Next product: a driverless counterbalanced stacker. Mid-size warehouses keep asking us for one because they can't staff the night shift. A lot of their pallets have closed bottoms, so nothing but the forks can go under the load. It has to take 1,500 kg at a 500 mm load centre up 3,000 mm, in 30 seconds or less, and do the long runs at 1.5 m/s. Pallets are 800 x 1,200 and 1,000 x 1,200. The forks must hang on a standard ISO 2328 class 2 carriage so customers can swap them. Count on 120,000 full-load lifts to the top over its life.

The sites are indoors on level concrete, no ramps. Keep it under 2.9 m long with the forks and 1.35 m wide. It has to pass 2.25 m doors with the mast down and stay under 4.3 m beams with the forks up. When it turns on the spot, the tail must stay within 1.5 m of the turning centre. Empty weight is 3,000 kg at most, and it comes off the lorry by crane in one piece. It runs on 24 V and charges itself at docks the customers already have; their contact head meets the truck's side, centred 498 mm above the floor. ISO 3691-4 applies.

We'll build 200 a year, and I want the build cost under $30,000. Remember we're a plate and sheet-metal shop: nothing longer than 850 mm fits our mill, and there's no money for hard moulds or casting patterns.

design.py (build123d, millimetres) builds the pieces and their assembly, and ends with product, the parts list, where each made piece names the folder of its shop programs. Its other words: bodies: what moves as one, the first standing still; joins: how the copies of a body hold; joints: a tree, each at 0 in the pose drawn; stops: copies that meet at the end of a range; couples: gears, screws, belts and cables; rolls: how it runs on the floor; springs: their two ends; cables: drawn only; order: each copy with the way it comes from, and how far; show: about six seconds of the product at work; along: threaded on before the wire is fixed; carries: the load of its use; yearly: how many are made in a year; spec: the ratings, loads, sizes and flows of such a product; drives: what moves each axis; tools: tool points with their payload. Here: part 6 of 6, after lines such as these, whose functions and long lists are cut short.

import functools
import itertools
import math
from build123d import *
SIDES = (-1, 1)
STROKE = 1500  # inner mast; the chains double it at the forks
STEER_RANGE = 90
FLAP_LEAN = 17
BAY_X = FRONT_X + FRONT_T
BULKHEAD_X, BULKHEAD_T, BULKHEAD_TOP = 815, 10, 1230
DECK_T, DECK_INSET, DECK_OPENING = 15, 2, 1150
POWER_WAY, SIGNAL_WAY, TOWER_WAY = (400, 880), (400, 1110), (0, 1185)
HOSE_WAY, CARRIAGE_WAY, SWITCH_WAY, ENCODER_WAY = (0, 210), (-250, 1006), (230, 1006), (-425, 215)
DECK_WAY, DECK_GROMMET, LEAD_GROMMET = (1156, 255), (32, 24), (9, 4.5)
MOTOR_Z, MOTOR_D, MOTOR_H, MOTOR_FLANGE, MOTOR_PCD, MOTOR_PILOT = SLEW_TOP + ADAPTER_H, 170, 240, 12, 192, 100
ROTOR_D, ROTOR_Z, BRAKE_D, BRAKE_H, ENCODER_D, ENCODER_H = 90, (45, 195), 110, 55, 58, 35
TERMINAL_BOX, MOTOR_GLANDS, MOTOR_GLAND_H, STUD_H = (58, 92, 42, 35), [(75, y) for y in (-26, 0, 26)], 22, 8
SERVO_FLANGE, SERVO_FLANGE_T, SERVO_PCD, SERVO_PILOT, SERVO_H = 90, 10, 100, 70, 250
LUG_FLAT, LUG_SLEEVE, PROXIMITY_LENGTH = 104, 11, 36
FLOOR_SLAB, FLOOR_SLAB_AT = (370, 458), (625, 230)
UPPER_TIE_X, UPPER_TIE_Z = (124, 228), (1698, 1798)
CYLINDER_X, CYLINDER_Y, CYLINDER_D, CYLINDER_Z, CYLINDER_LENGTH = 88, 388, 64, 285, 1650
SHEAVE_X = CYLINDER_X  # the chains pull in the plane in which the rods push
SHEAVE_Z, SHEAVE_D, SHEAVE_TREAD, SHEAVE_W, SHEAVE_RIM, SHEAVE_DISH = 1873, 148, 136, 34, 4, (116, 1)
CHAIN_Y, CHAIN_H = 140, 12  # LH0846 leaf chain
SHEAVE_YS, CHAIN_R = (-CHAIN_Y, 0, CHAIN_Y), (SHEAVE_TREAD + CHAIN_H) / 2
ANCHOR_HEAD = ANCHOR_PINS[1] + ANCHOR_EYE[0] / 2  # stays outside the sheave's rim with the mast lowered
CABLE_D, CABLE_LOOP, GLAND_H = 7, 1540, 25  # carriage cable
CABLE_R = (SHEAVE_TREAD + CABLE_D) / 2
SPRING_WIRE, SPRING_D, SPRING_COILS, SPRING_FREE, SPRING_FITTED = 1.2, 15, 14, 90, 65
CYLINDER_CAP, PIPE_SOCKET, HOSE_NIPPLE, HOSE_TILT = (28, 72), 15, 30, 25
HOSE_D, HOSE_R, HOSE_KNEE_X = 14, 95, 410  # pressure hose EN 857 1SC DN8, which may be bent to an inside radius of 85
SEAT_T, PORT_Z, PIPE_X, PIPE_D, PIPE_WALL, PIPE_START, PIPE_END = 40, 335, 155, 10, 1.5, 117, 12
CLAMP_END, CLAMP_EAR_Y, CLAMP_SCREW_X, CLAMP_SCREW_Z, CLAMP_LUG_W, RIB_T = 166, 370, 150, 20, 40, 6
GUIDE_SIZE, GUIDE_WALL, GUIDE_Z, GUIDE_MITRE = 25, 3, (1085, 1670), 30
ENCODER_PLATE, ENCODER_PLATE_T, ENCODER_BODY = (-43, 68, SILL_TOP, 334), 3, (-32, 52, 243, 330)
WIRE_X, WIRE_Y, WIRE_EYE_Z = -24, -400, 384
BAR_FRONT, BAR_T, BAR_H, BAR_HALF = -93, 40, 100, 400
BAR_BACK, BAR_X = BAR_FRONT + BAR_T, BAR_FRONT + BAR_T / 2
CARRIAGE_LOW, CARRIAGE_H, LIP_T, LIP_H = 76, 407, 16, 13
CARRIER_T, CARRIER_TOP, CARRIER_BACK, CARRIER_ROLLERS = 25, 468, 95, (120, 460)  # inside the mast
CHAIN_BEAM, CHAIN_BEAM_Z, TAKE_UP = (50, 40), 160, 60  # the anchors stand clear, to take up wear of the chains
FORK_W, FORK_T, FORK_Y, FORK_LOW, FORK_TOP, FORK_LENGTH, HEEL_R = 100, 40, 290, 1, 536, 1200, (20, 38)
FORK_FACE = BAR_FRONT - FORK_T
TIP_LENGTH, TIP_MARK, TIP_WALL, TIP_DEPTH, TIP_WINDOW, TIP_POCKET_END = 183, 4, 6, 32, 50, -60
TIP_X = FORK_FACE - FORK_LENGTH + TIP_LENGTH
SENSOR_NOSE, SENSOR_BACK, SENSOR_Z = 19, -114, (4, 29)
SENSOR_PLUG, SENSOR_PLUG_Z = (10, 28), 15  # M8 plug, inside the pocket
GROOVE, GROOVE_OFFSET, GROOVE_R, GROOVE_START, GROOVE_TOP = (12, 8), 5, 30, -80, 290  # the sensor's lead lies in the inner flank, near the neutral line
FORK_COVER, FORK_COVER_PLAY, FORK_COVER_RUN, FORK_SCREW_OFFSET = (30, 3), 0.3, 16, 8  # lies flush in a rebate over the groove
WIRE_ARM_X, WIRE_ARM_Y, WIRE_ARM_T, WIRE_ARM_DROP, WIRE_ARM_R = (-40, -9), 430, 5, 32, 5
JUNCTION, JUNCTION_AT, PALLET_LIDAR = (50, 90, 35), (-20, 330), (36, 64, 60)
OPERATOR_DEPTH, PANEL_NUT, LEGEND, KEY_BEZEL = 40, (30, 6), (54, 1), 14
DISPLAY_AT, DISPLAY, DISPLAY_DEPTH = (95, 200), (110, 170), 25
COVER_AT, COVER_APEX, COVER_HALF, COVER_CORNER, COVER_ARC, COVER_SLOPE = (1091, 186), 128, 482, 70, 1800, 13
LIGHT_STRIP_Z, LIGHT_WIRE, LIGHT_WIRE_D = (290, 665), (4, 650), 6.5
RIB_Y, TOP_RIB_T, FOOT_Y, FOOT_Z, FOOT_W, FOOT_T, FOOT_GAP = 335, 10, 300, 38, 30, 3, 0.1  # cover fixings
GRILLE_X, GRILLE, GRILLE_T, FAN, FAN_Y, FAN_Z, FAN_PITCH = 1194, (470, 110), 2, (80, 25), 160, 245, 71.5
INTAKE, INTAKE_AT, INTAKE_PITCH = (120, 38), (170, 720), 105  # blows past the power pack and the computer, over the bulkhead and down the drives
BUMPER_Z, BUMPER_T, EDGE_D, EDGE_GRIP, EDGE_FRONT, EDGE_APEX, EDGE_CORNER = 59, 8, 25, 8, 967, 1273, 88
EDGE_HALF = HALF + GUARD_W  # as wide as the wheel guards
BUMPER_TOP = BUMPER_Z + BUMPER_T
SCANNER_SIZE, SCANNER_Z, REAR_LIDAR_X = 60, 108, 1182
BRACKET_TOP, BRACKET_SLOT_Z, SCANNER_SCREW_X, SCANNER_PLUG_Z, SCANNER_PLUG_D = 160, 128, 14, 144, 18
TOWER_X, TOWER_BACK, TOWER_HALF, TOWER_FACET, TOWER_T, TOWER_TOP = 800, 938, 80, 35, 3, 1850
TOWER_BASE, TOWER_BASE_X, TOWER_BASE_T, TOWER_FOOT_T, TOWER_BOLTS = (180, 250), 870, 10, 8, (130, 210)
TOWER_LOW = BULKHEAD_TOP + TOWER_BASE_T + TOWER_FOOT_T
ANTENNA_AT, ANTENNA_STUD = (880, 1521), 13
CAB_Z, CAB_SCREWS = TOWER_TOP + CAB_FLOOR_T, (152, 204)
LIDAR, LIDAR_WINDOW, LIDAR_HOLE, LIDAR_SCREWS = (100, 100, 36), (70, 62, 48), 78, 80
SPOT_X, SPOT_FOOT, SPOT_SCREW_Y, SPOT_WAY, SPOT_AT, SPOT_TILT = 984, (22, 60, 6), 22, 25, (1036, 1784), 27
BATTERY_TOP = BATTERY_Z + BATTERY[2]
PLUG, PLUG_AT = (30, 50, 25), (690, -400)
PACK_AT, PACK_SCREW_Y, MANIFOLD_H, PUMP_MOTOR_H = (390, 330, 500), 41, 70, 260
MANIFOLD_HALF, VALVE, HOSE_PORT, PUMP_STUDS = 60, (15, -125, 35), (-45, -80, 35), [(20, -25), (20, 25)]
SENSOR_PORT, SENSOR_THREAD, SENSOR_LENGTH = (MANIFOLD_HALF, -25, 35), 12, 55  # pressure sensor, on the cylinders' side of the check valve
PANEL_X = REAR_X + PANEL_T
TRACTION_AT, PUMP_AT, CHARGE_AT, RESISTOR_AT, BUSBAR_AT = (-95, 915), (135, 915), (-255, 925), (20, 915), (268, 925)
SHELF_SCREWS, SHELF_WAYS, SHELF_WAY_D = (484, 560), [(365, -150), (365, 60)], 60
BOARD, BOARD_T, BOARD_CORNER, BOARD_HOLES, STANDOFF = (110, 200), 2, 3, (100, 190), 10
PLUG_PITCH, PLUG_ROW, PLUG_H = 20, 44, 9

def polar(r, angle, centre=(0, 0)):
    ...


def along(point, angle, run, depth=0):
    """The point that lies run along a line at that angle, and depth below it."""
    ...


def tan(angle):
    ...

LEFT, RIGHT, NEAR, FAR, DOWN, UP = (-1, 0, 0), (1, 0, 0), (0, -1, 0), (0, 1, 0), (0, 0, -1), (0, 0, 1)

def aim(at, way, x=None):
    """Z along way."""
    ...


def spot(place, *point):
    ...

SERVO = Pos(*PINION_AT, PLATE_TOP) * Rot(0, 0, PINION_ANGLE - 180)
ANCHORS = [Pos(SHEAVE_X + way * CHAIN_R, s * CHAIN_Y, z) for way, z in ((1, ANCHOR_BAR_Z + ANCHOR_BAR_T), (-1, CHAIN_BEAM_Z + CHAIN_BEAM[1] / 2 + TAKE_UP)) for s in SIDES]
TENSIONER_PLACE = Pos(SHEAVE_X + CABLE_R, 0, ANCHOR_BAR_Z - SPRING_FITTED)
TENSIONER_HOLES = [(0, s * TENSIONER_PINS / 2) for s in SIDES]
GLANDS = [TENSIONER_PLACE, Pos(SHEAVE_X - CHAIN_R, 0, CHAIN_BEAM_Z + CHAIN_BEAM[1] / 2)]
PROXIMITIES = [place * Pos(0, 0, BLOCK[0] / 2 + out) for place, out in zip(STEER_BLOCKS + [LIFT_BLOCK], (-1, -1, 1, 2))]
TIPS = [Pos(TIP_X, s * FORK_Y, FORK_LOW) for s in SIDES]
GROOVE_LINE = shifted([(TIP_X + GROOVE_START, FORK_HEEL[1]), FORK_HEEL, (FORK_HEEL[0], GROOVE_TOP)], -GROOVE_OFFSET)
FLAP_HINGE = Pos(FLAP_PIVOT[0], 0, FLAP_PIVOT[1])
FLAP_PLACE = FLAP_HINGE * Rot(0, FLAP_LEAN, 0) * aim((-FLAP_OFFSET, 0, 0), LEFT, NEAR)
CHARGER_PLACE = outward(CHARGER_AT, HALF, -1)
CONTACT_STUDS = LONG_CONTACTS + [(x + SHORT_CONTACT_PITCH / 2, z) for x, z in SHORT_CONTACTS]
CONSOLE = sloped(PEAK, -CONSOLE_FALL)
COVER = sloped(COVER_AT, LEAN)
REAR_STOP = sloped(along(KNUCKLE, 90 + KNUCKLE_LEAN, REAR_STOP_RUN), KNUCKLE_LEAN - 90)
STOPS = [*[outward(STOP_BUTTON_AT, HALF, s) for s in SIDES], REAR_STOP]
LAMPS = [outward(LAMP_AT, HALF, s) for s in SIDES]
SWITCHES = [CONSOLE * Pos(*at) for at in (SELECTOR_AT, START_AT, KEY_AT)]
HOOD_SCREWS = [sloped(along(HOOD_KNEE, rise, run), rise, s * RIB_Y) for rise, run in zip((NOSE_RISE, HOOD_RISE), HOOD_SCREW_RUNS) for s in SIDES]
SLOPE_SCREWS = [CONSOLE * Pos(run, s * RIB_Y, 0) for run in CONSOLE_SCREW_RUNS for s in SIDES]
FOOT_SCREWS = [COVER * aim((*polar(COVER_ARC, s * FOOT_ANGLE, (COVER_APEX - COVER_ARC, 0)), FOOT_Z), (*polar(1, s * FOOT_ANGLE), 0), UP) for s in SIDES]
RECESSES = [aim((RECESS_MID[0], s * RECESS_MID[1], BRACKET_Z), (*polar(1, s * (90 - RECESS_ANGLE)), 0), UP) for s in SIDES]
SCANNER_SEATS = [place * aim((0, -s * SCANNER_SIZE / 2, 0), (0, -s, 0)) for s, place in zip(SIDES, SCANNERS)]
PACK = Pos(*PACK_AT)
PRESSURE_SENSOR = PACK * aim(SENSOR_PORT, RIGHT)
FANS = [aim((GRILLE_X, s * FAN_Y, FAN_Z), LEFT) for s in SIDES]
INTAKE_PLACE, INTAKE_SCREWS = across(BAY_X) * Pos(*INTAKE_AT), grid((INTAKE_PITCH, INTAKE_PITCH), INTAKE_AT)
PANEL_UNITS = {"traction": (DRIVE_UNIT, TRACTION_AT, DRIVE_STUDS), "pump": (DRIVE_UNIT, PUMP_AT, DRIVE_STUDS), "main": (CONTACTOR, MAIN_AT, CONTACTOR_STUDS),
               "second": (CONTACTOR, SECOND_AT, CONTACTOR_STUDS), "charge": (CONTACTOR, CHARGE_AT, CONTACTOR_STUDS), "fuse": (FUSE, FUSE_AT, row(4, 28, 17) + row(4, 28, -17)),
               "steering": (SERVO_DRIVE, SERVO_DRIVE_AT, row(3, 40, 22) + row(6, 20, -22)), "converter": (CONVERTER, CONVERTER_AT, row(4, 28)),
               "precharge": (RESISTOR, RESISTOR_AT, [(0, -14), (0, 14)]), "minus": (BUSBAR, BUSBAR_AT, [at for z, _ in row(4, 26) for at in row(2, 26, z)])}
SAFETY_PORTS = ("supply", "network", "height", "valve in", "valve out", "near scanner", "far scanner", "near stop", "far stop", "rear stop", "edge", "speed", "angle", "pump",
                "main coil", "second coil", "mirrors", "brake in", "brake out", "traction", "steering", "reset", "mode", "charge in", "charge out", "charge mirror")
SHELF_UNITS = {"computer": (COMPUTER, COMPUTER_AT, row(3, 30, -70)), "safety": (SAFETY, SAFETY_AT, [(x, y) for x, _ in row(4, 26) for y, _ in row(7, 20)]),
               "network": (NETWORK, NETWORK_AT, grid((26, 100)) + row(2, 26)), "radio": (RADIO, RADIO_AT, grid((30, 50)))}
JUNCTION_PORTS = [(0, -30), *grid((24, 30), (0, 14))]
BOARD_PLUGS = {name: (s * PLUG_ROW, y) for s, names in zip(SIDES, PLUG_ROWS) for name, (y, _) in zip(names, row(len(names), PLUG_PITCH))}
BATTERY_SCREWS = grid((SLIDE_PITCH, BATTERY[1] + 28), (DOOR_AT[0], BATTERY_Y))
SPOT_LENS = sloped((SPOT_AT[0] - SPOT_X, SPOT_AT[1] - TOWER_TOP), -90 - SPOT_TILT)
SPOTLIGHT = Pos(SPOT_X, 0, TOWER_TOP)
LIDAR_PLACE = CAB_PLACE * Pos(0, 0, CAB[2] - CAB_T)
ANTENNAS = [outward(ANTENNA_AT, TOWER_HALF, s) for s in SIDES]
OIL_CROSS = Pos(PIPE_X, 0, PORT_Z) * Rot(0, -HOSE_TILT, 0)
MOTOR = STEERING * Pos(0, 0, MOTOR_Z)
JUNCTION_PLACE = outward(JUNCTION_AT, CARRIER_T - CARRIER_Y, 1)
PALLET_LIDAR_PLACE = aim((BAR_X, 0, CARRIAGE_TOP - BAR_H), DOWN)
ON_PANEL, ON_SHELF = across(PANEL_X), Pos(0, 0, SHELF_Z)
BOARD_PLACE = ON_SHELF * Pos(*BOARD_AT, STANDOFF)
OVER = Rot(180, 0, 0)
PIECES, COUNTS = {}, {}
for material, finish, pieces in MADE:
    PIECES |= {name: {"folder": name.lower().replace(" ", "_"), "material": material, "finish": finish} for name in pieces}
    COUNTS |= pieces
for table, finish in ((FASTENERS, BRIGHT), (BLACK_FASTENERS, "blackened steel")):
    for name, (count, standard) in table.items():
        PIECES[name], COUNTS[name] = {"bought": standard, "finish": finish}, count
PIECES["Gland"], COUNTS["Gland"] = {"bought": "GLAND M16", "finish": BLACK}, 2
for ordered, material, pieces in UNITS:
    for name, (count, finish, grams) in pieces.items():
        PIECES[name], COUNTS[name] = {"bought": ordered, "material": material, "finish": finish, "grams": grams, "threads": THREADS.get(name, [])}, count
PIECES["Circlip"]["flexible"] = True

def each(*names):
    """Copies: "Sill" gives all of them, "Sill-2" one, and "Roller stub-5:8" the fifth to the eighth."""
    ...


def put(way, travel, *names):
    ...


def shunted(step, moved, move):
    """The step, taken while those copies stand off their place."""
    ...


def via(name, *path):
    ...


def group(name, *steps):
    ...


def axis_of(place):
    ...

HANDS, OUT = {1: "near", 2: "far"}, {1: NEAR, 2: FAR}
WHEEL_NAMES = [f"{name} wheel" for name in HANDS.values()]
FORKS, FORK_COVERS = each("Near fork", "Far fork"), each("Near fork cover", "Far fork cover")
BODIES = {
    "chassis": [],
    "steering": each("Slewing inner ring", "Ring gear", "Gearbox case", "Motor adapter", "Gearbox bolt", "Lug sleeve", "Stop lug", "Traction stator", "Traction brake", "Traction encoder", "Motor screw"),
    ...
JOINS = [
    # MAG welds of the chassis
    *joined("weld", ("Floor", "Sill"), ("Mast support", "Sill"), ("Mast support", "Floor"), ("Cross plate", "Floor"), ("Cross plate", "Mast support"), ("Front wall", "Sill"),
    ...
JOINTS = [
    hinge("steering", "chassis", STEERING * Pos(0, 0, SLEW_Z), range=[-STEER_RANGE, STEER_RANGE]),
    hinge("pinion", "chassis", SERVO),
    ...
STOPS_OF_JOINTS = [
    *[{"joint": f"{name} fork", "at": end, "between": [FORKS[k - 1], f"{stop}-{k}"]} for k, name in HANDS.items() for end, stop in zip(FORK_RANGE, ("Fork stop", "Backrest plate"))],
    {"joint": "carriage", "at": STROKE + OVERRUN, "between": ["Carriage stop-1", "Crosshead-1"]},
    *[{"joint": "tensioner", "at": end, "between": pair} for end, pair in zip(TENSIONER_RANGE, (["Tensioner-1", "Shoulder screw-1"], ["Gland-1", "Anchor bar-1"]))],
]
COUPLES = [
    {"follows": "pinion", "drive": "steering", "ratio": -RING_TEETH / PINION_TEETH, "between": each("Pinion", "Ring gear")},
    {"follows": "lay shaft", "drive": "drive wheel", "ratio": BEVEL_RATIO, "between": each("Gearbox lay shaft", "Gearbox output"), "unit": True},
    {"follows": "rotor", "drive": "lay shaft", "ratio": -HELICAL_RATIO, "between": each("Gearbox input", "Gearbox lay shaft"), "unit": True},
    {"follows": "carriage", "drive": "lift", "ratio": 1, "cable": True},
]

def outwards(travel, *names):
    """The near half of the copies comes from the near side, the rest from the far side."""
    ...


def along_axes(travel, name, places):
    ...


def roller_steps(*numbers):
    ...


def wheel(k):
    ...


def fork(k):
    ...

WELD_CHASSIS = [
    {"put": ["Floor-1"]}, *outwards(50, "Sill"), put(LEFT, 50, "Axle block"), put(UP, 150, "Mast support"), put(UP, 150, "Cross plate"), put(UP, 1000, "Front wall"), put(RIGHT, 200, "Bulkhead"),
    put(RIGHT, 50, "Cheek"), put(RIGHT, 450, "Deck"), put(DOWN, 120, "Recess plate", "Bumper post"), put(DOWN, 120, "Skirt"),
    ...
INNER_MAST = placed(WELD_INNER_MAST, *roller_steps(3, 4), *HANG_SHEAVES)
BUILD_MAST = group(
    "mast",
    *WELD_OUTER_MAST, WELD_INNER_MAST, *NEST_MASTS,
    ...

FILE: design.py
BUILD_CARRIAGE = group(
    "carriage",
    {"put": ["Fork bar-1"]}, put(UP, 30, "Carriage post"), put(UP, 30, "Fork bar-2"), put(RIGHT, 30, "Roller carrier"), put(RIGHT, 80, "Chain beam"), put(NEAR, 30, "Wire arm"), put(DOWN, 40, "Arm rib"),
    put(RIGHT, 40, "Carriage stop"), put(NEAR, 40, "Roller stub-5", "Roller stub-7"), put(FAR, 40, "Roller stub-6", "Roller stub-8"), *roller_steps(5, 6, 7, 8),
    put(UP, 30, "Anchor nut-9:10", "Gland-2"), put(UP, 180, "Chain anchor-3:4"), put(DOWN, 140, "Anchor nut-3:4"), put(DOWN, 140, "Anchor nut-7:8"), put(FAR, 40, "Junction box"), put(FAR, 30, "Junction screw"),
    put(LEFT, 60, "Pallet lidar"), put(DOWN, 20, "Bar screw-3:4"), put(UP, 50, "Flap hinge", "Flap leaf"), put(UP, 50, "Bar screw-1:2"),
    *[put(axis_of(FLAP_PLACE), 20, name) for name in ("Pallet flap", "Flap screw")], put(UP, 30, "Fork stop"), *fork(1), *fork(2),
    group("backrest", {"put": ["Backrest hoop-1"]}, put(LEFT, 50, "Backrest rail"), put(LEFT, 50, "Backrest slat"), put(RIGHT, 80, "Backrest plate")),
    put(UP, 320, "@backrest"), *outwards(32, "Backrest bolt"),
)
BUILD_DRIVE = group(
    "drive unit",
    {"put": ["Drive plate-1"]}, put(DOWN, 40, "Slewing outer ring", "Slewing inner ring"), put(UP, 60, "Slewing screw"), put(UP, 50, "Stop block"), put(UP, 50, "Block screw"),
    put(RIGHT, 50, "Proximity switch-1:3"), put(LEFT, 20, "Switch nut-1:2"), put(RIGHT, 20, "Switch nut-3"),
    put(UP, 60, "Pinion inner ring", "Pinion outer ring"), put(DOWN, 60, "Pinion"), put(UP, 40, "Circlip"), put(UP, 40, "Bearing spacer"),
    put(UP, 60, "Steering servo", "Steering shaft"), put(UP, 300, "Servo screw"),
    put(DOWN, 20, "End washer-4"), put(DOWN, 60, "Pinion screw"),
    group("drive", {"put": each("Gearbox case", "Gearbox input", "Gearbox lay shaft", "Gearbox output")}, put(UP, 50, "Ring gear"),
          group("drive wheel", {"put": ["Drive hub-1"]}, put(FAR, 90, "Drive tyre")), put(NEAR, 40, "@drive wheel"), put(NEAR, 80, "Wheel bolt")),
    put(DOWN, 80, "@drive"), group("adapter", {"put": ["Motor adapter-1"]}, put(RIGHT, 20, "Lug sleeve"), put(RIGHT, 30, "Stop lug")), put(UP, 320, "@adapter"), put(UP, 400, "Gearbox bolt"),
    put(UP, 350, "Traction stator", "Traction rotor", "Traction brake", "Traction encoder"), put(UP, 380, "Motor screw"),
)
ORDER = [
    *WELD_CHASSIS, *wheel(1), *wheel(2), put(UP, 20, "Plate shim"), BUILD_DRIVE, via("@drive unit", (0, 0, 360), (420, 0, 0)), put(UP, 80, "Plate screw"),
    *[via(copy, (0, 0, 120), (400, 0, 0)) for copy in each("Rear weight", "Upper weight")], put(UP, 660, "Weight rod"),
    put(DOWN, 40, "Weight washer-5:8"), put(DOWN, 40, "Weight nut-5:8"), put(UP, 40, "Weight washer-1:4"), put(UP, 40, "Weight nut-1:4"),
    put(RIGHT, 30, "Grommet", "Small grommet"), put(DOWN, 30, "Deck grommet"), BUILD_MAST, via("@mast", (-15, 0, 0), (0, 0, 1100)), *[via(copy, (55, 0, 0), (0, 0, 1200)) for copy in each("Foot bolt")],
    *[via(copy, (60, 0, 0), (0, 0, 1200)) for copy in each("Key plug")],
    *[put(way, travel, f"Brace {name}-{k}", f"Brace {name}-{k + 2}") for k in (1, 2) for name, way, travel in (("washer", RIGHT, 20), ("bolt", RIGHT, 50), ("shim", UP, 200))],
    put(UP, 100, "Height encoder"), put(NEAR, 20, "Encoder screw"),
    BUILD_CARRIAGE, shunted(put(LEFT, 200, "@carriage"), INNER_MAST + each("Cylinder rod", "Rod screw"), (0, 0, 600)),  # the raised inner mast is lowered over its rollers
    *[via(copy, (0, 0, 200), (-60, -s * FLOOR_SLAB_AT[1], 0), (0, 0, 1100)) for s, copy in zip(SIDES, each("Floor weight"))],
    *[via(copy, (0, 0, 180), (-250, 0, 0), (0, 0, 900)) for copy in each("Weight bolt")], via("Power pack-1", (150, 0, 0), (0, 300, 0)),
    *[via(copy, (-55, 0, 0), (0, 0, 700), (60, 0, 0)) for copy in each("Pack screw")],
    put(RIGHT, 30, "Pressure sensor"), put(RIGHT, 50, "Intake fan"), put(LEFT, 25, "Intake screw"),
    group("tray", {"put": ["Battery tray-1"]}, put(UP, 20, "Slide strip"), put(UP, 20, "Slide screw", "Slide sleeve")), put(NEAR, 700, "@tray"), put(UP, 20, "Tray screw"),
    group("panel", {"put": ["Power panel-1"]}, put(RIGHT, 30, "Traction drive", "Pump drive", "Contactor", "Main fuse", "Steering drive", "Converter", "Precharge resistor", "Busbar"),
          put(RIGHT, 20, "Unit screw")),
    put(RIGHT, 400, "@panel"), put(RIGHT, 20, "Panel screw"),
    group("bridge", {"put": ["Cable bridge-1"]}, put(RIGHT, 20, "Phase gland")), via("@bridge", (90, 0, 0), (0, 0, 100), (300, 0, 0)), put(RIGHT, 340, "Bridge screw"),
    group("shelf", {"put": ["Shelf-1"]}, put(DOWN, 40, "Clinch nut-3:10", "Standoff nut"), put(UP, 20, "Computer", "Safety controller", "Network switch", "Radio", "Standoff"),
          put(UP, 20, "Shelf screw-5:12", "Interface board"), put(UP, 20, "Board screw")),
    via("@shelf", (0, 0, 135), (-40, 0, 0), (0, 0, 300)), put(UP, 20, "Shelf screw-1:4"),
    group("charger", {"put": ["Charging block-1"]}, put(NEAR, 10, "Power contact", "Pilot contact"), put(NEAR, 40, "Contact screw", "Contact stud"), put(FAR, 30, "Contact sleeve"), put(FAR, 20, "Contact nut")),
    put(NEAR, 30, "@charger"), put(NEAR, 20, "Charger screw"),
    group("tower", {"put": ["Tower foot-1"]}, put(UP, 20, "Tower column"), put(UP, 20, "Head floor"), *outwards(20, "Antenna"), put(FAR, 20, "Antenna nut-1"), put(NEAR, 20, "Antenna nut-2"),
          group("back", {"put": ["Tower back-1"]}, put(FAR, 20, "Tower nut-1:3"), put(NEAR, 20, "Tower nut-4:6")),
          put(RIGHT, 40, "@back"), *outwards(20, "Tower screw"), put(DOWN, 20, "Spotlight"), put(UP, 20, "Spotlight screw", "Lead grommet"),
          *[group(f"end {k}", {"put": [f"Head end-{k}"]}, put(UP, 10, nuts)) for k, nuts in ((1, "Tower nut-9:10"), (2, "Tower nut-7:8"))],
          group("tower head", {"put": ["Head cover-1"]}, put(DOWN, 110, "@end 1", "@end 2"), put(DOWN, 190, "Navigation lidar", "Lidar window"), put(UP, 20, "Lidar screw")),
          put(UP, 30, "@tower head"), put(DOWN, 20, "Head end screw")),
    put(UP, 100, "@tower"), put(UP, 20, "Tower bolt"),
    *[step for k, name in HANDS.items() for step in (
        group(f"scanner {k}", {"put": [f"Corner scanner-{k}"]}, put(axis_of(SCANNER_SEATS[k - 1]), 20, f"{name.title()} bracket"),
              put(axis_of(SCANNER_SEATS[k - 1]), 20, f"Scanner screw-{2 * k - 1}:{2 * k}")),
        put(DOWN, 130, f"@scanner {k}"), put(axis_of(RECESSES[k - 1]), 20, f"Bracket screw-{2 * k - 1}:{2 * k}"))],
    put(DOWN, 130, "Rear lidar"), put(UP, 30, "Rear lidar screw", "Fan", "Speaker"), put(RIGHT, 20, "Fan screw"),
    group("bumper", {"put": ["Bumper plate-1"]}, put(RIGHT, 320, "Safety edge")), put(RIGHT, 320, "@bumper"), put(DOWN, 25, "Bumper screw"),
    put(NEAR, 700, "Battery", "Battery plug"),
    *[via(copy, (0, 0, 35 if y < 0 else 670), (0, -800, 0)) for copy, (_, y) in zip(each("Battery screw"), BATTERY_SCREWS)],
    *outwards(50, "Eye cap", "Side lamp", "Legend ring-1:2", "Stop button-1:2"), put(FAR, 45, "Panel nut-1", "Panel nut-3"), put(NEAR, 45, "Panel nut-2", "Panel nut-4"),
    group("console", {"put": ["Console-1"]}, put(axis_of(CONSOLE), 50, "Mode selector", "Start button", "Key switch", "Keys", "Display"), put(axis_of(CONSOLE * OVER), 45, "Panel nut-5:7")),
    via("@console", (0, 0, 80), (250, 0, 0)), via("Hood-1", (0, 0, 150), (-90, 0, 0), (0, 0, 140), (0, -1000, 0)),
    group("rear cover", {"put": ["Rear cover-1"]}, put(RIGHT, 130, "Near tape", "Far tape", "Light strip"), put(RIGHT, 130, "Near corner", "Far corner"),
          put(axis_of(REAR_STOP), 20, "Legend ring-3"), put(axis_of(REAR_STOP), 50, "Stop button-3"), put(axis_of(REAR_STOP * OVER), 45, "Panel nut-8")),
    put(RIGHT, 200, "@rear cover"), *along_axes(20, "Cover screw", HOOD_SCREWS + SLOPE_SCREWS + FOOT_SCREWS),
    group("battery door", {"put": ["Battery door-1"]}, put(FAR, 30, "Hatch hinge", "Hatch arm"), put(NEAR, 20, "Hatch"), put(FAR, 20, "Hatch catch")),
    put(NEAR, 50, "@battery door"), put(FAR, 20, "Service door"), *outwards(30, "Door handle", "Door screw"),
]

# ---- Cables and electrics
#
# Rail      Source                                   Volts  Amperes  Feeds
# Battery   LiFePO4 pack, plug, 250 A fuse           24     250      main contactor (35 mm2), converter (15 A fuse); every return has a stud of its own on the busbar
# Drives    main and second contactor, in series     24     250      traction drive 125 (250 peak), pump drive 160, steering drive 25 (30 A fuse, 4 mm2); the main contactor
#                                                                    closes first and precharges the drives through the resistor across the second
# Charge    side contacts, charge contactor          24     80       battery (100 A fuse, 16 mm2); the contacts are dead unless the charger's own 24 V stands on the two pilots
#                                                                    and holds in the board's dock relay; nothing on the truck can feed the pilots
# Control   isolated converter, on by the key switch 24     7        interface board (10 A fuse), and from its plugs, each fused and keyed to its kind, all the rest
# Safety    the board's safety plug, 3 A fuse        24     1.75     safety controller 5 W, two scanners 8 W, two contactor coils 24 W, encoders and torque-off inputs 5 W
#
# Load                                  Driver or input          Cable
# Traction motor and encoder            traction drive           three phases, gripped by glands at both ends of their loop over the steering axis; encoder lead
# Traction brake                        traction drive           through two contacts of the safety controller, so that a stop closes it
# Pump motor                            pump drive               two cores through the far power way
# Steering servo and three switches     steering drive           hybrid servo cable, three sensor leads
# Three drives and battery management   board, CAN               one daisy chain
# Stop buttons, edge, corner scanners   safety controller        one two-channel lead each
# Speed, steering angle, fork height    safety controller        one two-channel lead from each encoder; the computer reads them over Ethernet
# Torque off of the three drives        safety controller        one two-channel lead each
# Main and second contactor             safety controller        a coil lead each, and one loop through both mirror contacts, which bars a start if either has welded
# Lowering valve                        board, low-side output   through a contact of the safety controller, so that a stop shuts it
# Charge contactor                      board, low-side output   through the dock relay, and a contact of the safety controller that a stop or a turning wheel opens
# Its mirror contact                    safety controller        one lead; the drives get no torque until it shows the contactor open
# Start button                          safety controller        reset lead; after a stop the torque returns only when the button has been pressed and let go
# Mode selector                         safety controller        one two-channel lead; a change of mode stops the truck, and the computer reads the mode over Ethernet
# Spotlight, lamps, strip, fans, alarm  board, low-side outputs  one lead each; the far lamp hangs on the near one
# Pilots, voltage on the side contacts  board, two relays        a pair of leads each, the contacts' through a 2 A fuse; the board reads both relays
# Lift switch                           board, input             one lead
# Pressure sensor                       board, analogue input    one lead; a load over 1,295 kg, or over 1,650 kg if the pallet lidar has seen a 1,200 mm face, is set down again, and lowering ends when the chains go slack
# Fork sensors, flap, pallet lidar      board, by junction box   carriage cable over the middle sheave, from the tensioner's gland to the carriage's
# Navigation and rear lidar, radio      network switch           Ethernet with power
# Display                               computer                 display lead
#
# A scanner's field stops the drives and then takes their torque off; a stop button, the edge or a fault also drops all three contactors.
# The safety controller allows 1.5 m/s only body first with the forks under 300 mm, where the scanners see the way and braking loads the drive wheel;
# forks first, or with the forks higher, it allows 0.3 m/s (ISO 3691-4).

BEND, RED, GREY, ORANGE, BLUE = 3.5, "#b02020 rubber", "#808080 rubber", "#d86a10 rubber", "#2050a0 rubber"
to = dict


def lead(start, *moves):
    """Corners of a run; each move gives the coordinates that change."""
    return list(itertools.accumulate(moves, lambda at, move: tuple(move.get(axis, old) for axis, old in zip("xyz", at)), initial=tuple(start)))


def cable(d, *runs, finish="black rubber", radius=None):
    """Runs of corners, each rounded to that radius or to BEND diameters; a body's name moves on to that body, and the last run is given from its own end."""
    corners, body = [], "chassis"
    for run in (*runs[:-1], runs[-1][::-1]):
        body, corners = (run, corners) if isinstance(run, str) else (body, corners + [(body, Vector(point)) for point in run])
    ways = [(b - a).normalized() for (_, a), (_, b) in zip(corners, corners[1:])]
    through = [(*corners[0], ways[0])]
    for (body, corner), before, after in zip(corners[1:], ways, ways[1:]):
        reach = (radius or BEND * d) * tan(before.get_angle(after) / 2)
        through += [(body, corner - before * reach, before), (body, corner + after * reach, after)] if reach > 0.5 else [(body, corner, before)]
    return {"d": d, "finish": finish, "through": [[body, tuple(point), tuple(way)] for body, point, way in through + [(*corners[-1], ways[-1])]]}


def on_panel(name, k, x, *moves):
    size, at, studs = PANEL_UNITS[name]
    return lead(spot(ON_PANEL * Pos(*at), *studs[k], size[2] + STUD_H), to(x=x), *moves)


def on_shelf(name, k, z=1110):
    size, at, studs = SHELF_UNITS[name]
    return lead(spot(ON_SHELF * Pos(*at), *studs[k], size[2] + STUD_H), to(z=z))


def on_safety(port, z=1110):
    return on_shelf("safety", SAFETY_PORTS.index(port), z)


def on_board(name, z=1085):
    return lead(spot(BOARD_PLACE, *BOARD_PLUGS[name], BOARD_T + PLUG_H), to(z=z))


def behind(place, *moves, depth=OPERATOR_DEPTH, pin=0):
    """From the back of a panel device."""
    return lead(spot(place, pin, 0, -depth)) + lead(spot(place, pin, 0, -depth - 28), *moves)


def signal_way(s, k, under_rib=True):
    """The k-th place in the near or far signal way, from the shelf to the rear."""
    y, z = polar(25 if k < 12 else 13, 30 * k if k < 12 else 60 * k, (s * SIGNAL_WAY[0], SIGNAL_WAY[1]))
    return [(BULKHEAD_X - 40, y, z), (PANEL_X + 60 + 4 * k, y, z)] + [(PANEL_X + 120 + 4 * k, s * (RIB_Y - 45), z - 25)] * under_rib


def tower_way(k):
    y, z = polar(6, 45 + 90 * k, TOWER_WAY)
    return lead((BULKHEAD_X - 40, y, z), to(x=TOWER_BASE_X + 2 * (TOWER_WAY[1] - z)), to(z=TOWER_LOW + 100))


def deck_way(s, x, z):
    """Up through the deck and behind the counterweight."""
    return [(DECK_WAY[0] + x, s * DECK_WAY[1], height) for height in (z, POWER_WAY[1] - 50)]


def battery_lead(k, x):
    return lead((PLUG_AT[0], PLUG_AT[1] + 17 * k, BATTERY_TOP + PLUG[2]), to(z=POWER_WAY[1]), to(x=x))


def over_sheave(y, r):
    return [["inner mast", (SHEAVE_X + a * r, y, SHEAVE_Z + b * r), (-b, 0, a)] for a, b in ((1, 0), (0, 1), (-1, 0))]


def chain(fixed, moving):
    return {"d": CHAIN_H, "finish": "blackened steel",
            "through": [["chassis", spot(fixed, 0, 0, ANCHOR_HEAD), UP], *over_sheave(spot(fixed)[1], CHAIN_R), ["carriage", spot(moving, 0, 0, ANCHOR_HEAD), DOWN]]}


def carriage_cable():
    """Up the guide, through a slack loop to the tensioner, and over the middle sheave."""
    x, y = CLAMP_END - GUIDE_SIZE / 2, CLAMP_LUG_W - CLAMP_EAR_Y + GUIDE_SIZE / 2
    guide = lead((BAY_X + 70, *CARRIAGE_WAY), to(x=x), to(y=y, z=GUIDE_Z[0] - 15), to(z=GUIDE_Z[1] - 20), to(y=y + 60), to(z=CABLE_LOOP))
    fixed = cable(CABLE_D, on_board("carriage", 1060), guide, "tensioner", lead(spot(GLANDS[0], 0, 0, GLAND_H), to(z=CABLE_LOOP)))
    moving = cable(CABLE_D, "carriage", [spot(GLANDS[1], 0, 0, 60)], junction(0, -100, to(z=CHAIN_BEAM_Z - 55), to(x=SHEAVE_X - CHAIN_R, y=0)))
    return fixed | {"through": fixed["through"] + over_sheave(0, CABLE_R) + moving["through"]}


def junction(k, y, *moves):
    return lead(spot(JUNCTION_PLACE, *JUNCTION_PORTS[k], JUNCTION[2] + STUD_H), to(y=y), *moves)


def fork_lead(k, x):
    """From the sensor's plug along the groove, out at the back of the shank, and in a hanging loop to the junction box."""
    y, loop = SIDES[k - 1] * (FORK_Y - FORK_W / 2 + FORK_COVER[1] + GROOVE[1] / 2), CARRIAGE_LOW + BAR_H + 35
    pocket = lead(spot(TIPS[k - 1], SENSOR_BACK + SENSOR_PLUG[1], 0, SENSOR_PLUG_Z), to(x=TIP_X + (GROOVE_START + TIP_POCKET_END) / 2), to(y=y))
    heel = [(x, y, z) for x, z in (along(GROOVE_LINE[1], angle, GROOVE_LINE[1][2] * 0.6) for angle in (180, 90))]
    shank = lead((GROOVE_LINE[2][0], y, GROOVE_TOP), to(x=x), to(z=loop))
    return cable(3, f"{HANDS[k]} fork", pocket + heel + shank, "carriage", junction(k, 15 * k - 150, to(z=loop), to(x=x)))


CABLES = [
    *map(chain, ANCHORS[:2], ANCHORS[2:]),
    cable(HOSE_D, lead(spot(OIL_CROSS, 0, 0, -HOSE_NIPPLE), to(x=PIPE_X + (PORT_Z - HOSE_WAY[1]) * tan(HOSE_TILT), z=HOSE_WAY[1]), to(x=HOSE_KNEE_X)),
          lead(spot(PACK, *HOSE_PORT), to(y=HOSE_WAY[0])), radius=HOSE_R),  # pressure hose
    cable(1, [(WIRE_X, WIRE_Y, WIRE_EYE_Z + 6)], "carriage", [(WIRE_X, WIRE_Y, CARRIER_TOP - WIRE_ARM_T)], finish="stainless steel"),  # draw wire
    # Power
    cable(12, battery_lead(-1, 990), on_panel("fuse", 0, 990), finish=RED),
    cable(12, battery_lead(0, 1050), on_panel("minus", 3, 1050)),
    cable(12, on_panel("fuse", 2, 960), on_panel("main", 1, 960), finish=RED),
    cable(12, on_panel("main", 0, 980), on_panel("second", 1, 980), finish=RED),
    cable(12, on_panel("second", 0, 960), on_panel("traction", 1, 960), finish=RED),
    cable(12, on_panel("traction", 1, 950), on_panel("pump", 0, 950), finish=RED),
    cable(12, on_panel("minus", 7, 965, to(x=985, y=200, z=1040)), on_panel("traction", 0, 950, to(x=985, z=1040))),
    cable(12, on_panel("minus", 1, 950), on_panel("pump", 1, 950)),
    *[cable(3, on_panel("second", k, 930 + 8 * k), on_panel("precharge", k, 930 + 8 * k), finish=RED) for k in (0, 1)],
    *[cable(11, on_panel("traction", 2 + k, 1020, to(z=980)), "steering", lead(spot(MOTOR, *at, MOTOR_H + TERMINAL_BOX[3] + MOTOR_GLAND_H), to(z=980)), finish=ORANGE)
      for k, at in enumerate(MOTOR_GLANDS)],
    *[cable(12, on_panel("pump", 2 + 2 * k, 985 - 35 * k), lead(spot(PACK, *at, MANIFOLD_H + PUMP_MOTOR_H + STUD_H), to(z=POWER_WAY[1] + 5), to(x=700, y=POWER_WAY[0] + 12 - 24 * k),
                                                               to(x=985 - 35 * k)), finish=finish) for k, (at, finish) in enumerate(zip(PUMP_STUDS[::-1], (RED, "black rubber")))],
    cable(7, on_panel("second", 0, 940), on_panel("fuse", 5, 940), finish=RED),
    cable(7, on_panel("fuse", 6, 1000), on_panel("steering", 0, 1000), finish=RED),
    cable(7, on_panel("minus", 6, 935), on_panel("steering", 1, 935)),
    cable(8, on_panel("steering", 2, 1020), lead(spot(SERVO, 0, 0, SERVO_H), to(z=790), to(x=1020, y=130, z=830)), finish=ORANGE),
    cable(5, on_panel("fuse", 1, 900, to(z=1160)), on_panel("converter", 0, 910, to(z=1160)), finish=RED),
    cable(5, on_panel("minus", 4, 922), on_panel("converter", 1, 922)),
    cable(9, on_panel("charge", 0, 950), lead(spot(CHARGER_PLACE, *CONTACT_STUDS[1], -11), to(x=950, z=CHARGE_AT[1])), finish=RED),
    cable(9, on_panel("charge", 1, 950), on_panel("fuse", 4, 950), finish=RED),
    cable(9, on_panel("minus", 2, 1065), lead(spot(CHARGER_PLACE, *CONTACT_STUDS[0], -11), to(x=1005), to(z=840), to(x=1065, y=-380))),
    # Control supply and buses
    cable(7, on_board("supply"), signal_way(1, 0), on_panel("converter", 2, 950), finish=GREY),
    *[cable(6, on_board(name, 1100), on_shelf(name, 0), finish=GREY) for name in SHELF_UNITS],
    cable(6, on_shelf("computer", 1), on_shelf("network", 1), finish=BLUE),
    cable(6, on_shelf("radio", 1), on_shelf("network", 2), finish=BLUE),
    cable(6, on_safety("network", 1120), on_shelf("network", 5, 1120), finish=BLUE),
    cable(5, on_board("drives"), signal_way(1, 1), on_panel("pump", 5, 1000), finish=GREY),
    cable(5, on_panel("pump", 6, 1010), on_panel("steering", 3, 1010), finish=GREY),
    cable(5, on_panel("steering", 4, 1000), on_panel("traction", 7, 1000), finish=GREY),
    cable(5, battery_lead(1, 925), on_panel("traction", 5, 925), finish=GREY),
    # Drive unit
    cable(5, on_panel("traction", 6, 1000), "steering", lead(spot(MOTOR, -12, 0, MOTOR_H + BRAKE_H + ENCODER_H), to(z=800)), finish=GREY),
    cable(5, on_panel("traction", 8, 930), signal_way(-1, 1)[::-1], on_safety("brake in")),
    cable(5, on_safety("brake out"), signal_way(-1, 13), "steering", lead(spot(MOTOR, 0, -42, MOTOR_H + BRAKE_H), to(z=1000))),
    *[cable(4, on_panel("steering", 5 + k, 1035 + 8 * k), lead(spot(place, 0, 0, -PROXIMITY_LENGTH), to(x=x), to(z=700), to(y=y, z=810), to(x=1080, z=900)))
      for k, (place, x, y) in enumerate(zip(PROXIMITIES, (935, 935, 1182), (-185, 185, 90)))],
    # Safety circuit
    *[cable(4, on_safety(f"{name} stop"), signal_way(s, 2, False), behind(place * Pos(0, 0, LEGEND[1])), finish=GREY) for name, s, place in zip(HANDS.values(), SIDES, STOPS)],
    cable(4, on_safety("rear stop"), signal_way(-1, 3), behind(REAR_STOP * Pos(0, 0, LEGEND[1])), finish=GREY),
    cable(4, on_safety("edge"), signal_way(-1, 4), deck_way(-1, 8, BUMPER_TOP + 4)[::-1], lead((1100, EDGE_D - EDGE_HALF - 3, BUMPER_TOP + 4), to(y=-330))),
    *[cable(6, on_safety(f"{name} scanner"), signal_way(s, 5), deck_way(s, -8, SCANNER_PLUG_Z)[::-1], [spot(seat, 0, s * (SCANNER_PLUG_Z - SCANNER_Z), out) for out in (0, 25)], finish=GREY)
      for name, s, seat in zip(HANDS.values(), SIDES, SCANNER_SEATS)],
    cable(5, on_safety("speed"), signal_way(-1, 14), "steering", lead(spot(MOTOR, 12, 0, MOTOR_H + BRAKE_H + ENCODER_H), to(z=1020)), finish=GREY),
    cable(5, on_safety("angle"), signal_way(1, 10), lead(spot(SERVO, 0, -18, SERVO_H), to(z=800), to(x=1000, y=170, z=840)), finish=GREY),
    cable(5, on_safety("height", 1095), lead((*SHELF_WAYS[0], 1095), to(z=900)), lead((30, ENCODER_WAY[0], ENCODER_BODY[2]), to(z=ENCODER_WAY[1]), to(x=370), to(z=800)), finish=GREY),
    *[cable(4, on_safety(name), signal_way(s, k), on_panel(name, stud, 990), finish=GREY) for name, s, k, stud in (("traction", -1, 0, 9), ("pump", 1, 3, 9), ("steering", 1, 4, 8))],
    *[cable(4, on_safety(f"{name} coil"), signal_way(-1, k), on_panel(name, 2, 935)) for name, k in (("main", 6), ("second", 7))],
    cable(4, on_safety("mirrors"), signal_way(-1, 15), on_panel("main", 3, 945), finish=GREY),
    cable(4, on_panel("main", 3, 930), on_panel("second", 3, 930), finish=GREY),
    cable(4, on_board("charge", 1100), on_safety("charge in", 1100)),
    cable(4, on_safety("charge out"), signal_way(-1, 10), on_panel("charge", 2, 930)),
    cable(4, on_safety("charge mirror"), signal_way(-1, 17), on_panel("charge", 3, 940), finish=GREY),
    cable(4, on_safety("mode"), signal_way(-1, 9), behind(SWITCHES[0]), finish=GREY),
    cable(4, on_safety("reset"), signal_way(1, 12), behind(SWITCHES[1]), finish=GREY),

    # Sensors, signals and controls
    cable(6, on_shelf("network", 3), signal_way(1, 6), deck_way(1, 8, 140)[::-1], [(DECK_WAY[0] + 8, SCANNER_SIZE / 2, 140)], finish=BLUE),
    cable(6, on_shelf("network", 4), tower_way(0), lead(spot(LIDAR_PLACE, -35, 0, -LIDAR[2]), to(z=TOWER_TOP - 100)), finish=BLUE),
    *[cable(3, on_shelf("radio", 2 + k), tower_way(1 + 2 * k), behind(place, depth=ANTENNA_STUD)) for k, place in enumerate(ANTENNAS)],
    cable(4, on_board("spotlight"), tower_way(2), lead(spot(SPOTLIGHT * SPOT_LENS, 0, 0, -70), to(x=SPOT_X - SPOT_WAY), to(z=CAB_Z + 30), to(x=TOWER_BASE_X + 18))),
    cable(4, on_board("lamps"), behind(LAMPS[0], pin=-4)),
    cable(4, behind(LAMPS[0], to(y=-300, z=1200), pin=4), behind(LAMPS[1], to(y=300, z=1200))),
    cable(4, on_board("strip"), signal_way(1, 7), behind(COVER * aim((COVER_APEX, *LIGHT_WIRE), RIGHT), to(y=120, z=1000), depth=0)),
    *[cable(4, on_board(name), signal_way(s, 8), lead(spot(place, 0, -FAN[0] / 2, FAN[1] / 2), to(z=420), to(x=DECK_OPENING, z=830))) for name, s, place in zip(("speaker", "fan"), SIDES, FANS)],
    cable(4, on_board("fan", 1075), lead((*SHELF_WAYS[1], 1075), to(z=880)), lead(spot(INTAKE_PLACE, 0, INTAKE[0] / 2, INTAKE[1] / 2), to(z=830))),
    cable(4, on_panel("converter", 3, 960), behind(SWITCHES[2])),
    cable(6, on_shelf("computer", 2), signal_way(1, 9), behind(CONSOLE * Pos(*DISPLAY_AT), depth=DISPLAY_DEPTH), finish=GREY),
    *[cable(3, on_board("pilots", 1085 + 5 * k), signal_way(-1, 11 + k, False), lead(spot(CHARGER_PLACE, *CONTACT_STUDS[2 + k], -11), to(x=x), to(z=1000))) for k, x in enumerate((895, 975))],
    cable(3, on_panel("charge", 0, 925), on_panel("fuse", 3, 925), finish=RED),
    cable(3, on_board("pilots", 1095), signal_way(-1, 16), on_panel("fuse", 7, 915), finish=RED),
    cable(3, on_board("pilots", 1100), signal_way(1, 11), on_panel("minus", 5, 915)),
    cable(5, on_board("valve", 1090), on_safety("valve in", 1090)),
    cable(5, on_safety("valve out", 1090), lead((SHELF_WAYS[1][0] + 12, SHELF_WAYS[1][1], 1090), to(z=900)), lead(spot(PACK, *VALVE), to(y=175))),
    cable(4, on_board("pressure", 1060), lead((SHELF_WAYS[1][0], SHELF_WAYS[1][1] - 12, 1060), to(z=900)), lead(spot(PRESSURE_SENSOR, 0, 0, SENSOR_LENGTH), to(x=540), to(z=850)), finish=GREY),
    cable(4, on_board("lift", 1070), lead(spot(PROXIMITIES[3], 0, 0, -PROXIMITY_LENGTH), to(x=190), to(y=SWITCH_WAY[0] + 40), to(x=153, z=UPPER_TIE_Z[0] + 10), to(z=GUIDE_Z[0]),
                                          to(y=SWITCH_WAY[0], z=SWITCH_WAY[1]), to(x=345), to(y=20, z=1070))),
    # Carriage
    carriage_cable(),
    fork_lead(1, BAR_X), fork_lead(2, BAR_X + 12),
    cable(4, "carriage", lead(spot(FLAP_HINGE, 50, 0, 11), to(z=250)), junction(3, -90)),
    cable(5, "carriage", lead(spot(PALLET_LIDAR_PLACE, PALLET_LIDAR[0] / 2, 0, 30), to(x=JUNCTION_AT[0] + 12)), junction(4, -70), finish=GREY),
]

product = {
    "name": "Driverless counterbalanced stacker",
    "yearly": 200,
    "pieces": PIECES,
    "bodies": BODIES,
    "joins": JOINS,
    "joints": JOINTS,
    "stops": STOPS_OF_JOINTS,
    "couples": COUPLES,
    "springs": [{"copy": copy, "from": ["chassis", spot(TENSIONER_PLACE, *at, SPRING_FITTED)], "to": ["tensioner", spot(TENSIONER_PLACE, *at, 0)]}
                for copy, at in zip(each("Cable spring"), TENSIONER_HOLES)],
    "drives": [
        {"joint": "drive wheel", "by": each("Traction stator", "Traction rotor"), "rated": 190, "peak": 500, "speed": 680, "brake": True},  # 7.4 Nm x 28 x 0.93
        {"joint": "steering", "by": each("Steering servo", "Steering shaft"), "rated": 250, "peak": 600, "speed": 60},  # 1.27 Nm x 233 x 0.85
        # Rated by the pump's motor, peak by the relief valve; both cylinders push, and the brake is the pack's check valve
        {"joint": "lift", "by": each("Cylinder barrel-1", "Cylinder rod-1"), "rated": 40000, "peak": 47000, "speed": 60, "brake": True},
    ],
    "tools": [{"on": FORKS[0], "at": (FORK_FACE - 500, 0, FORK_LOW + FORK_T), "payload_kg": 1500}],
    "carries": [{"on": FORKS, "newtons": 14700}],
    "rolls": {"along": LEFT, "wheels": [["drive wheel", "Drive tyre-1"], *map(list, zip(WHEEL_NAMES, each("Load tyre")))], "driven_by": "drive wheel"},
    "cables": CABLES,
    "order": ORDER,
    "show": [
        {"move": {"drive wheel": -270}, "seconds": 1.2},
        {"move": {"flap": FLAP_LEAN}, "seconds": 0.3},
        {"move": {"lift": STROKE}, "seconds": 2},
        {"move": {"lift": 100}, "seconds": 1.5},
        {"move": {"drive wheel": 0}, "seconds": 1},
        {"move": {"steering": STEER_RANGE}, "seconds": 1},
    ],
    "spec": {
        "grams": 2600000,
        "volts": 24,
        "flows": [{"of": "oil", "bar": 160, "in": spot(OIL_CROSS, 0, 0, 2 - HOSE_NIPPLE), "out": (PIPE_START - 2, s * CYLINDER_Y, PORT_Z), "bore": 6} for s in SIDES],
    },
}
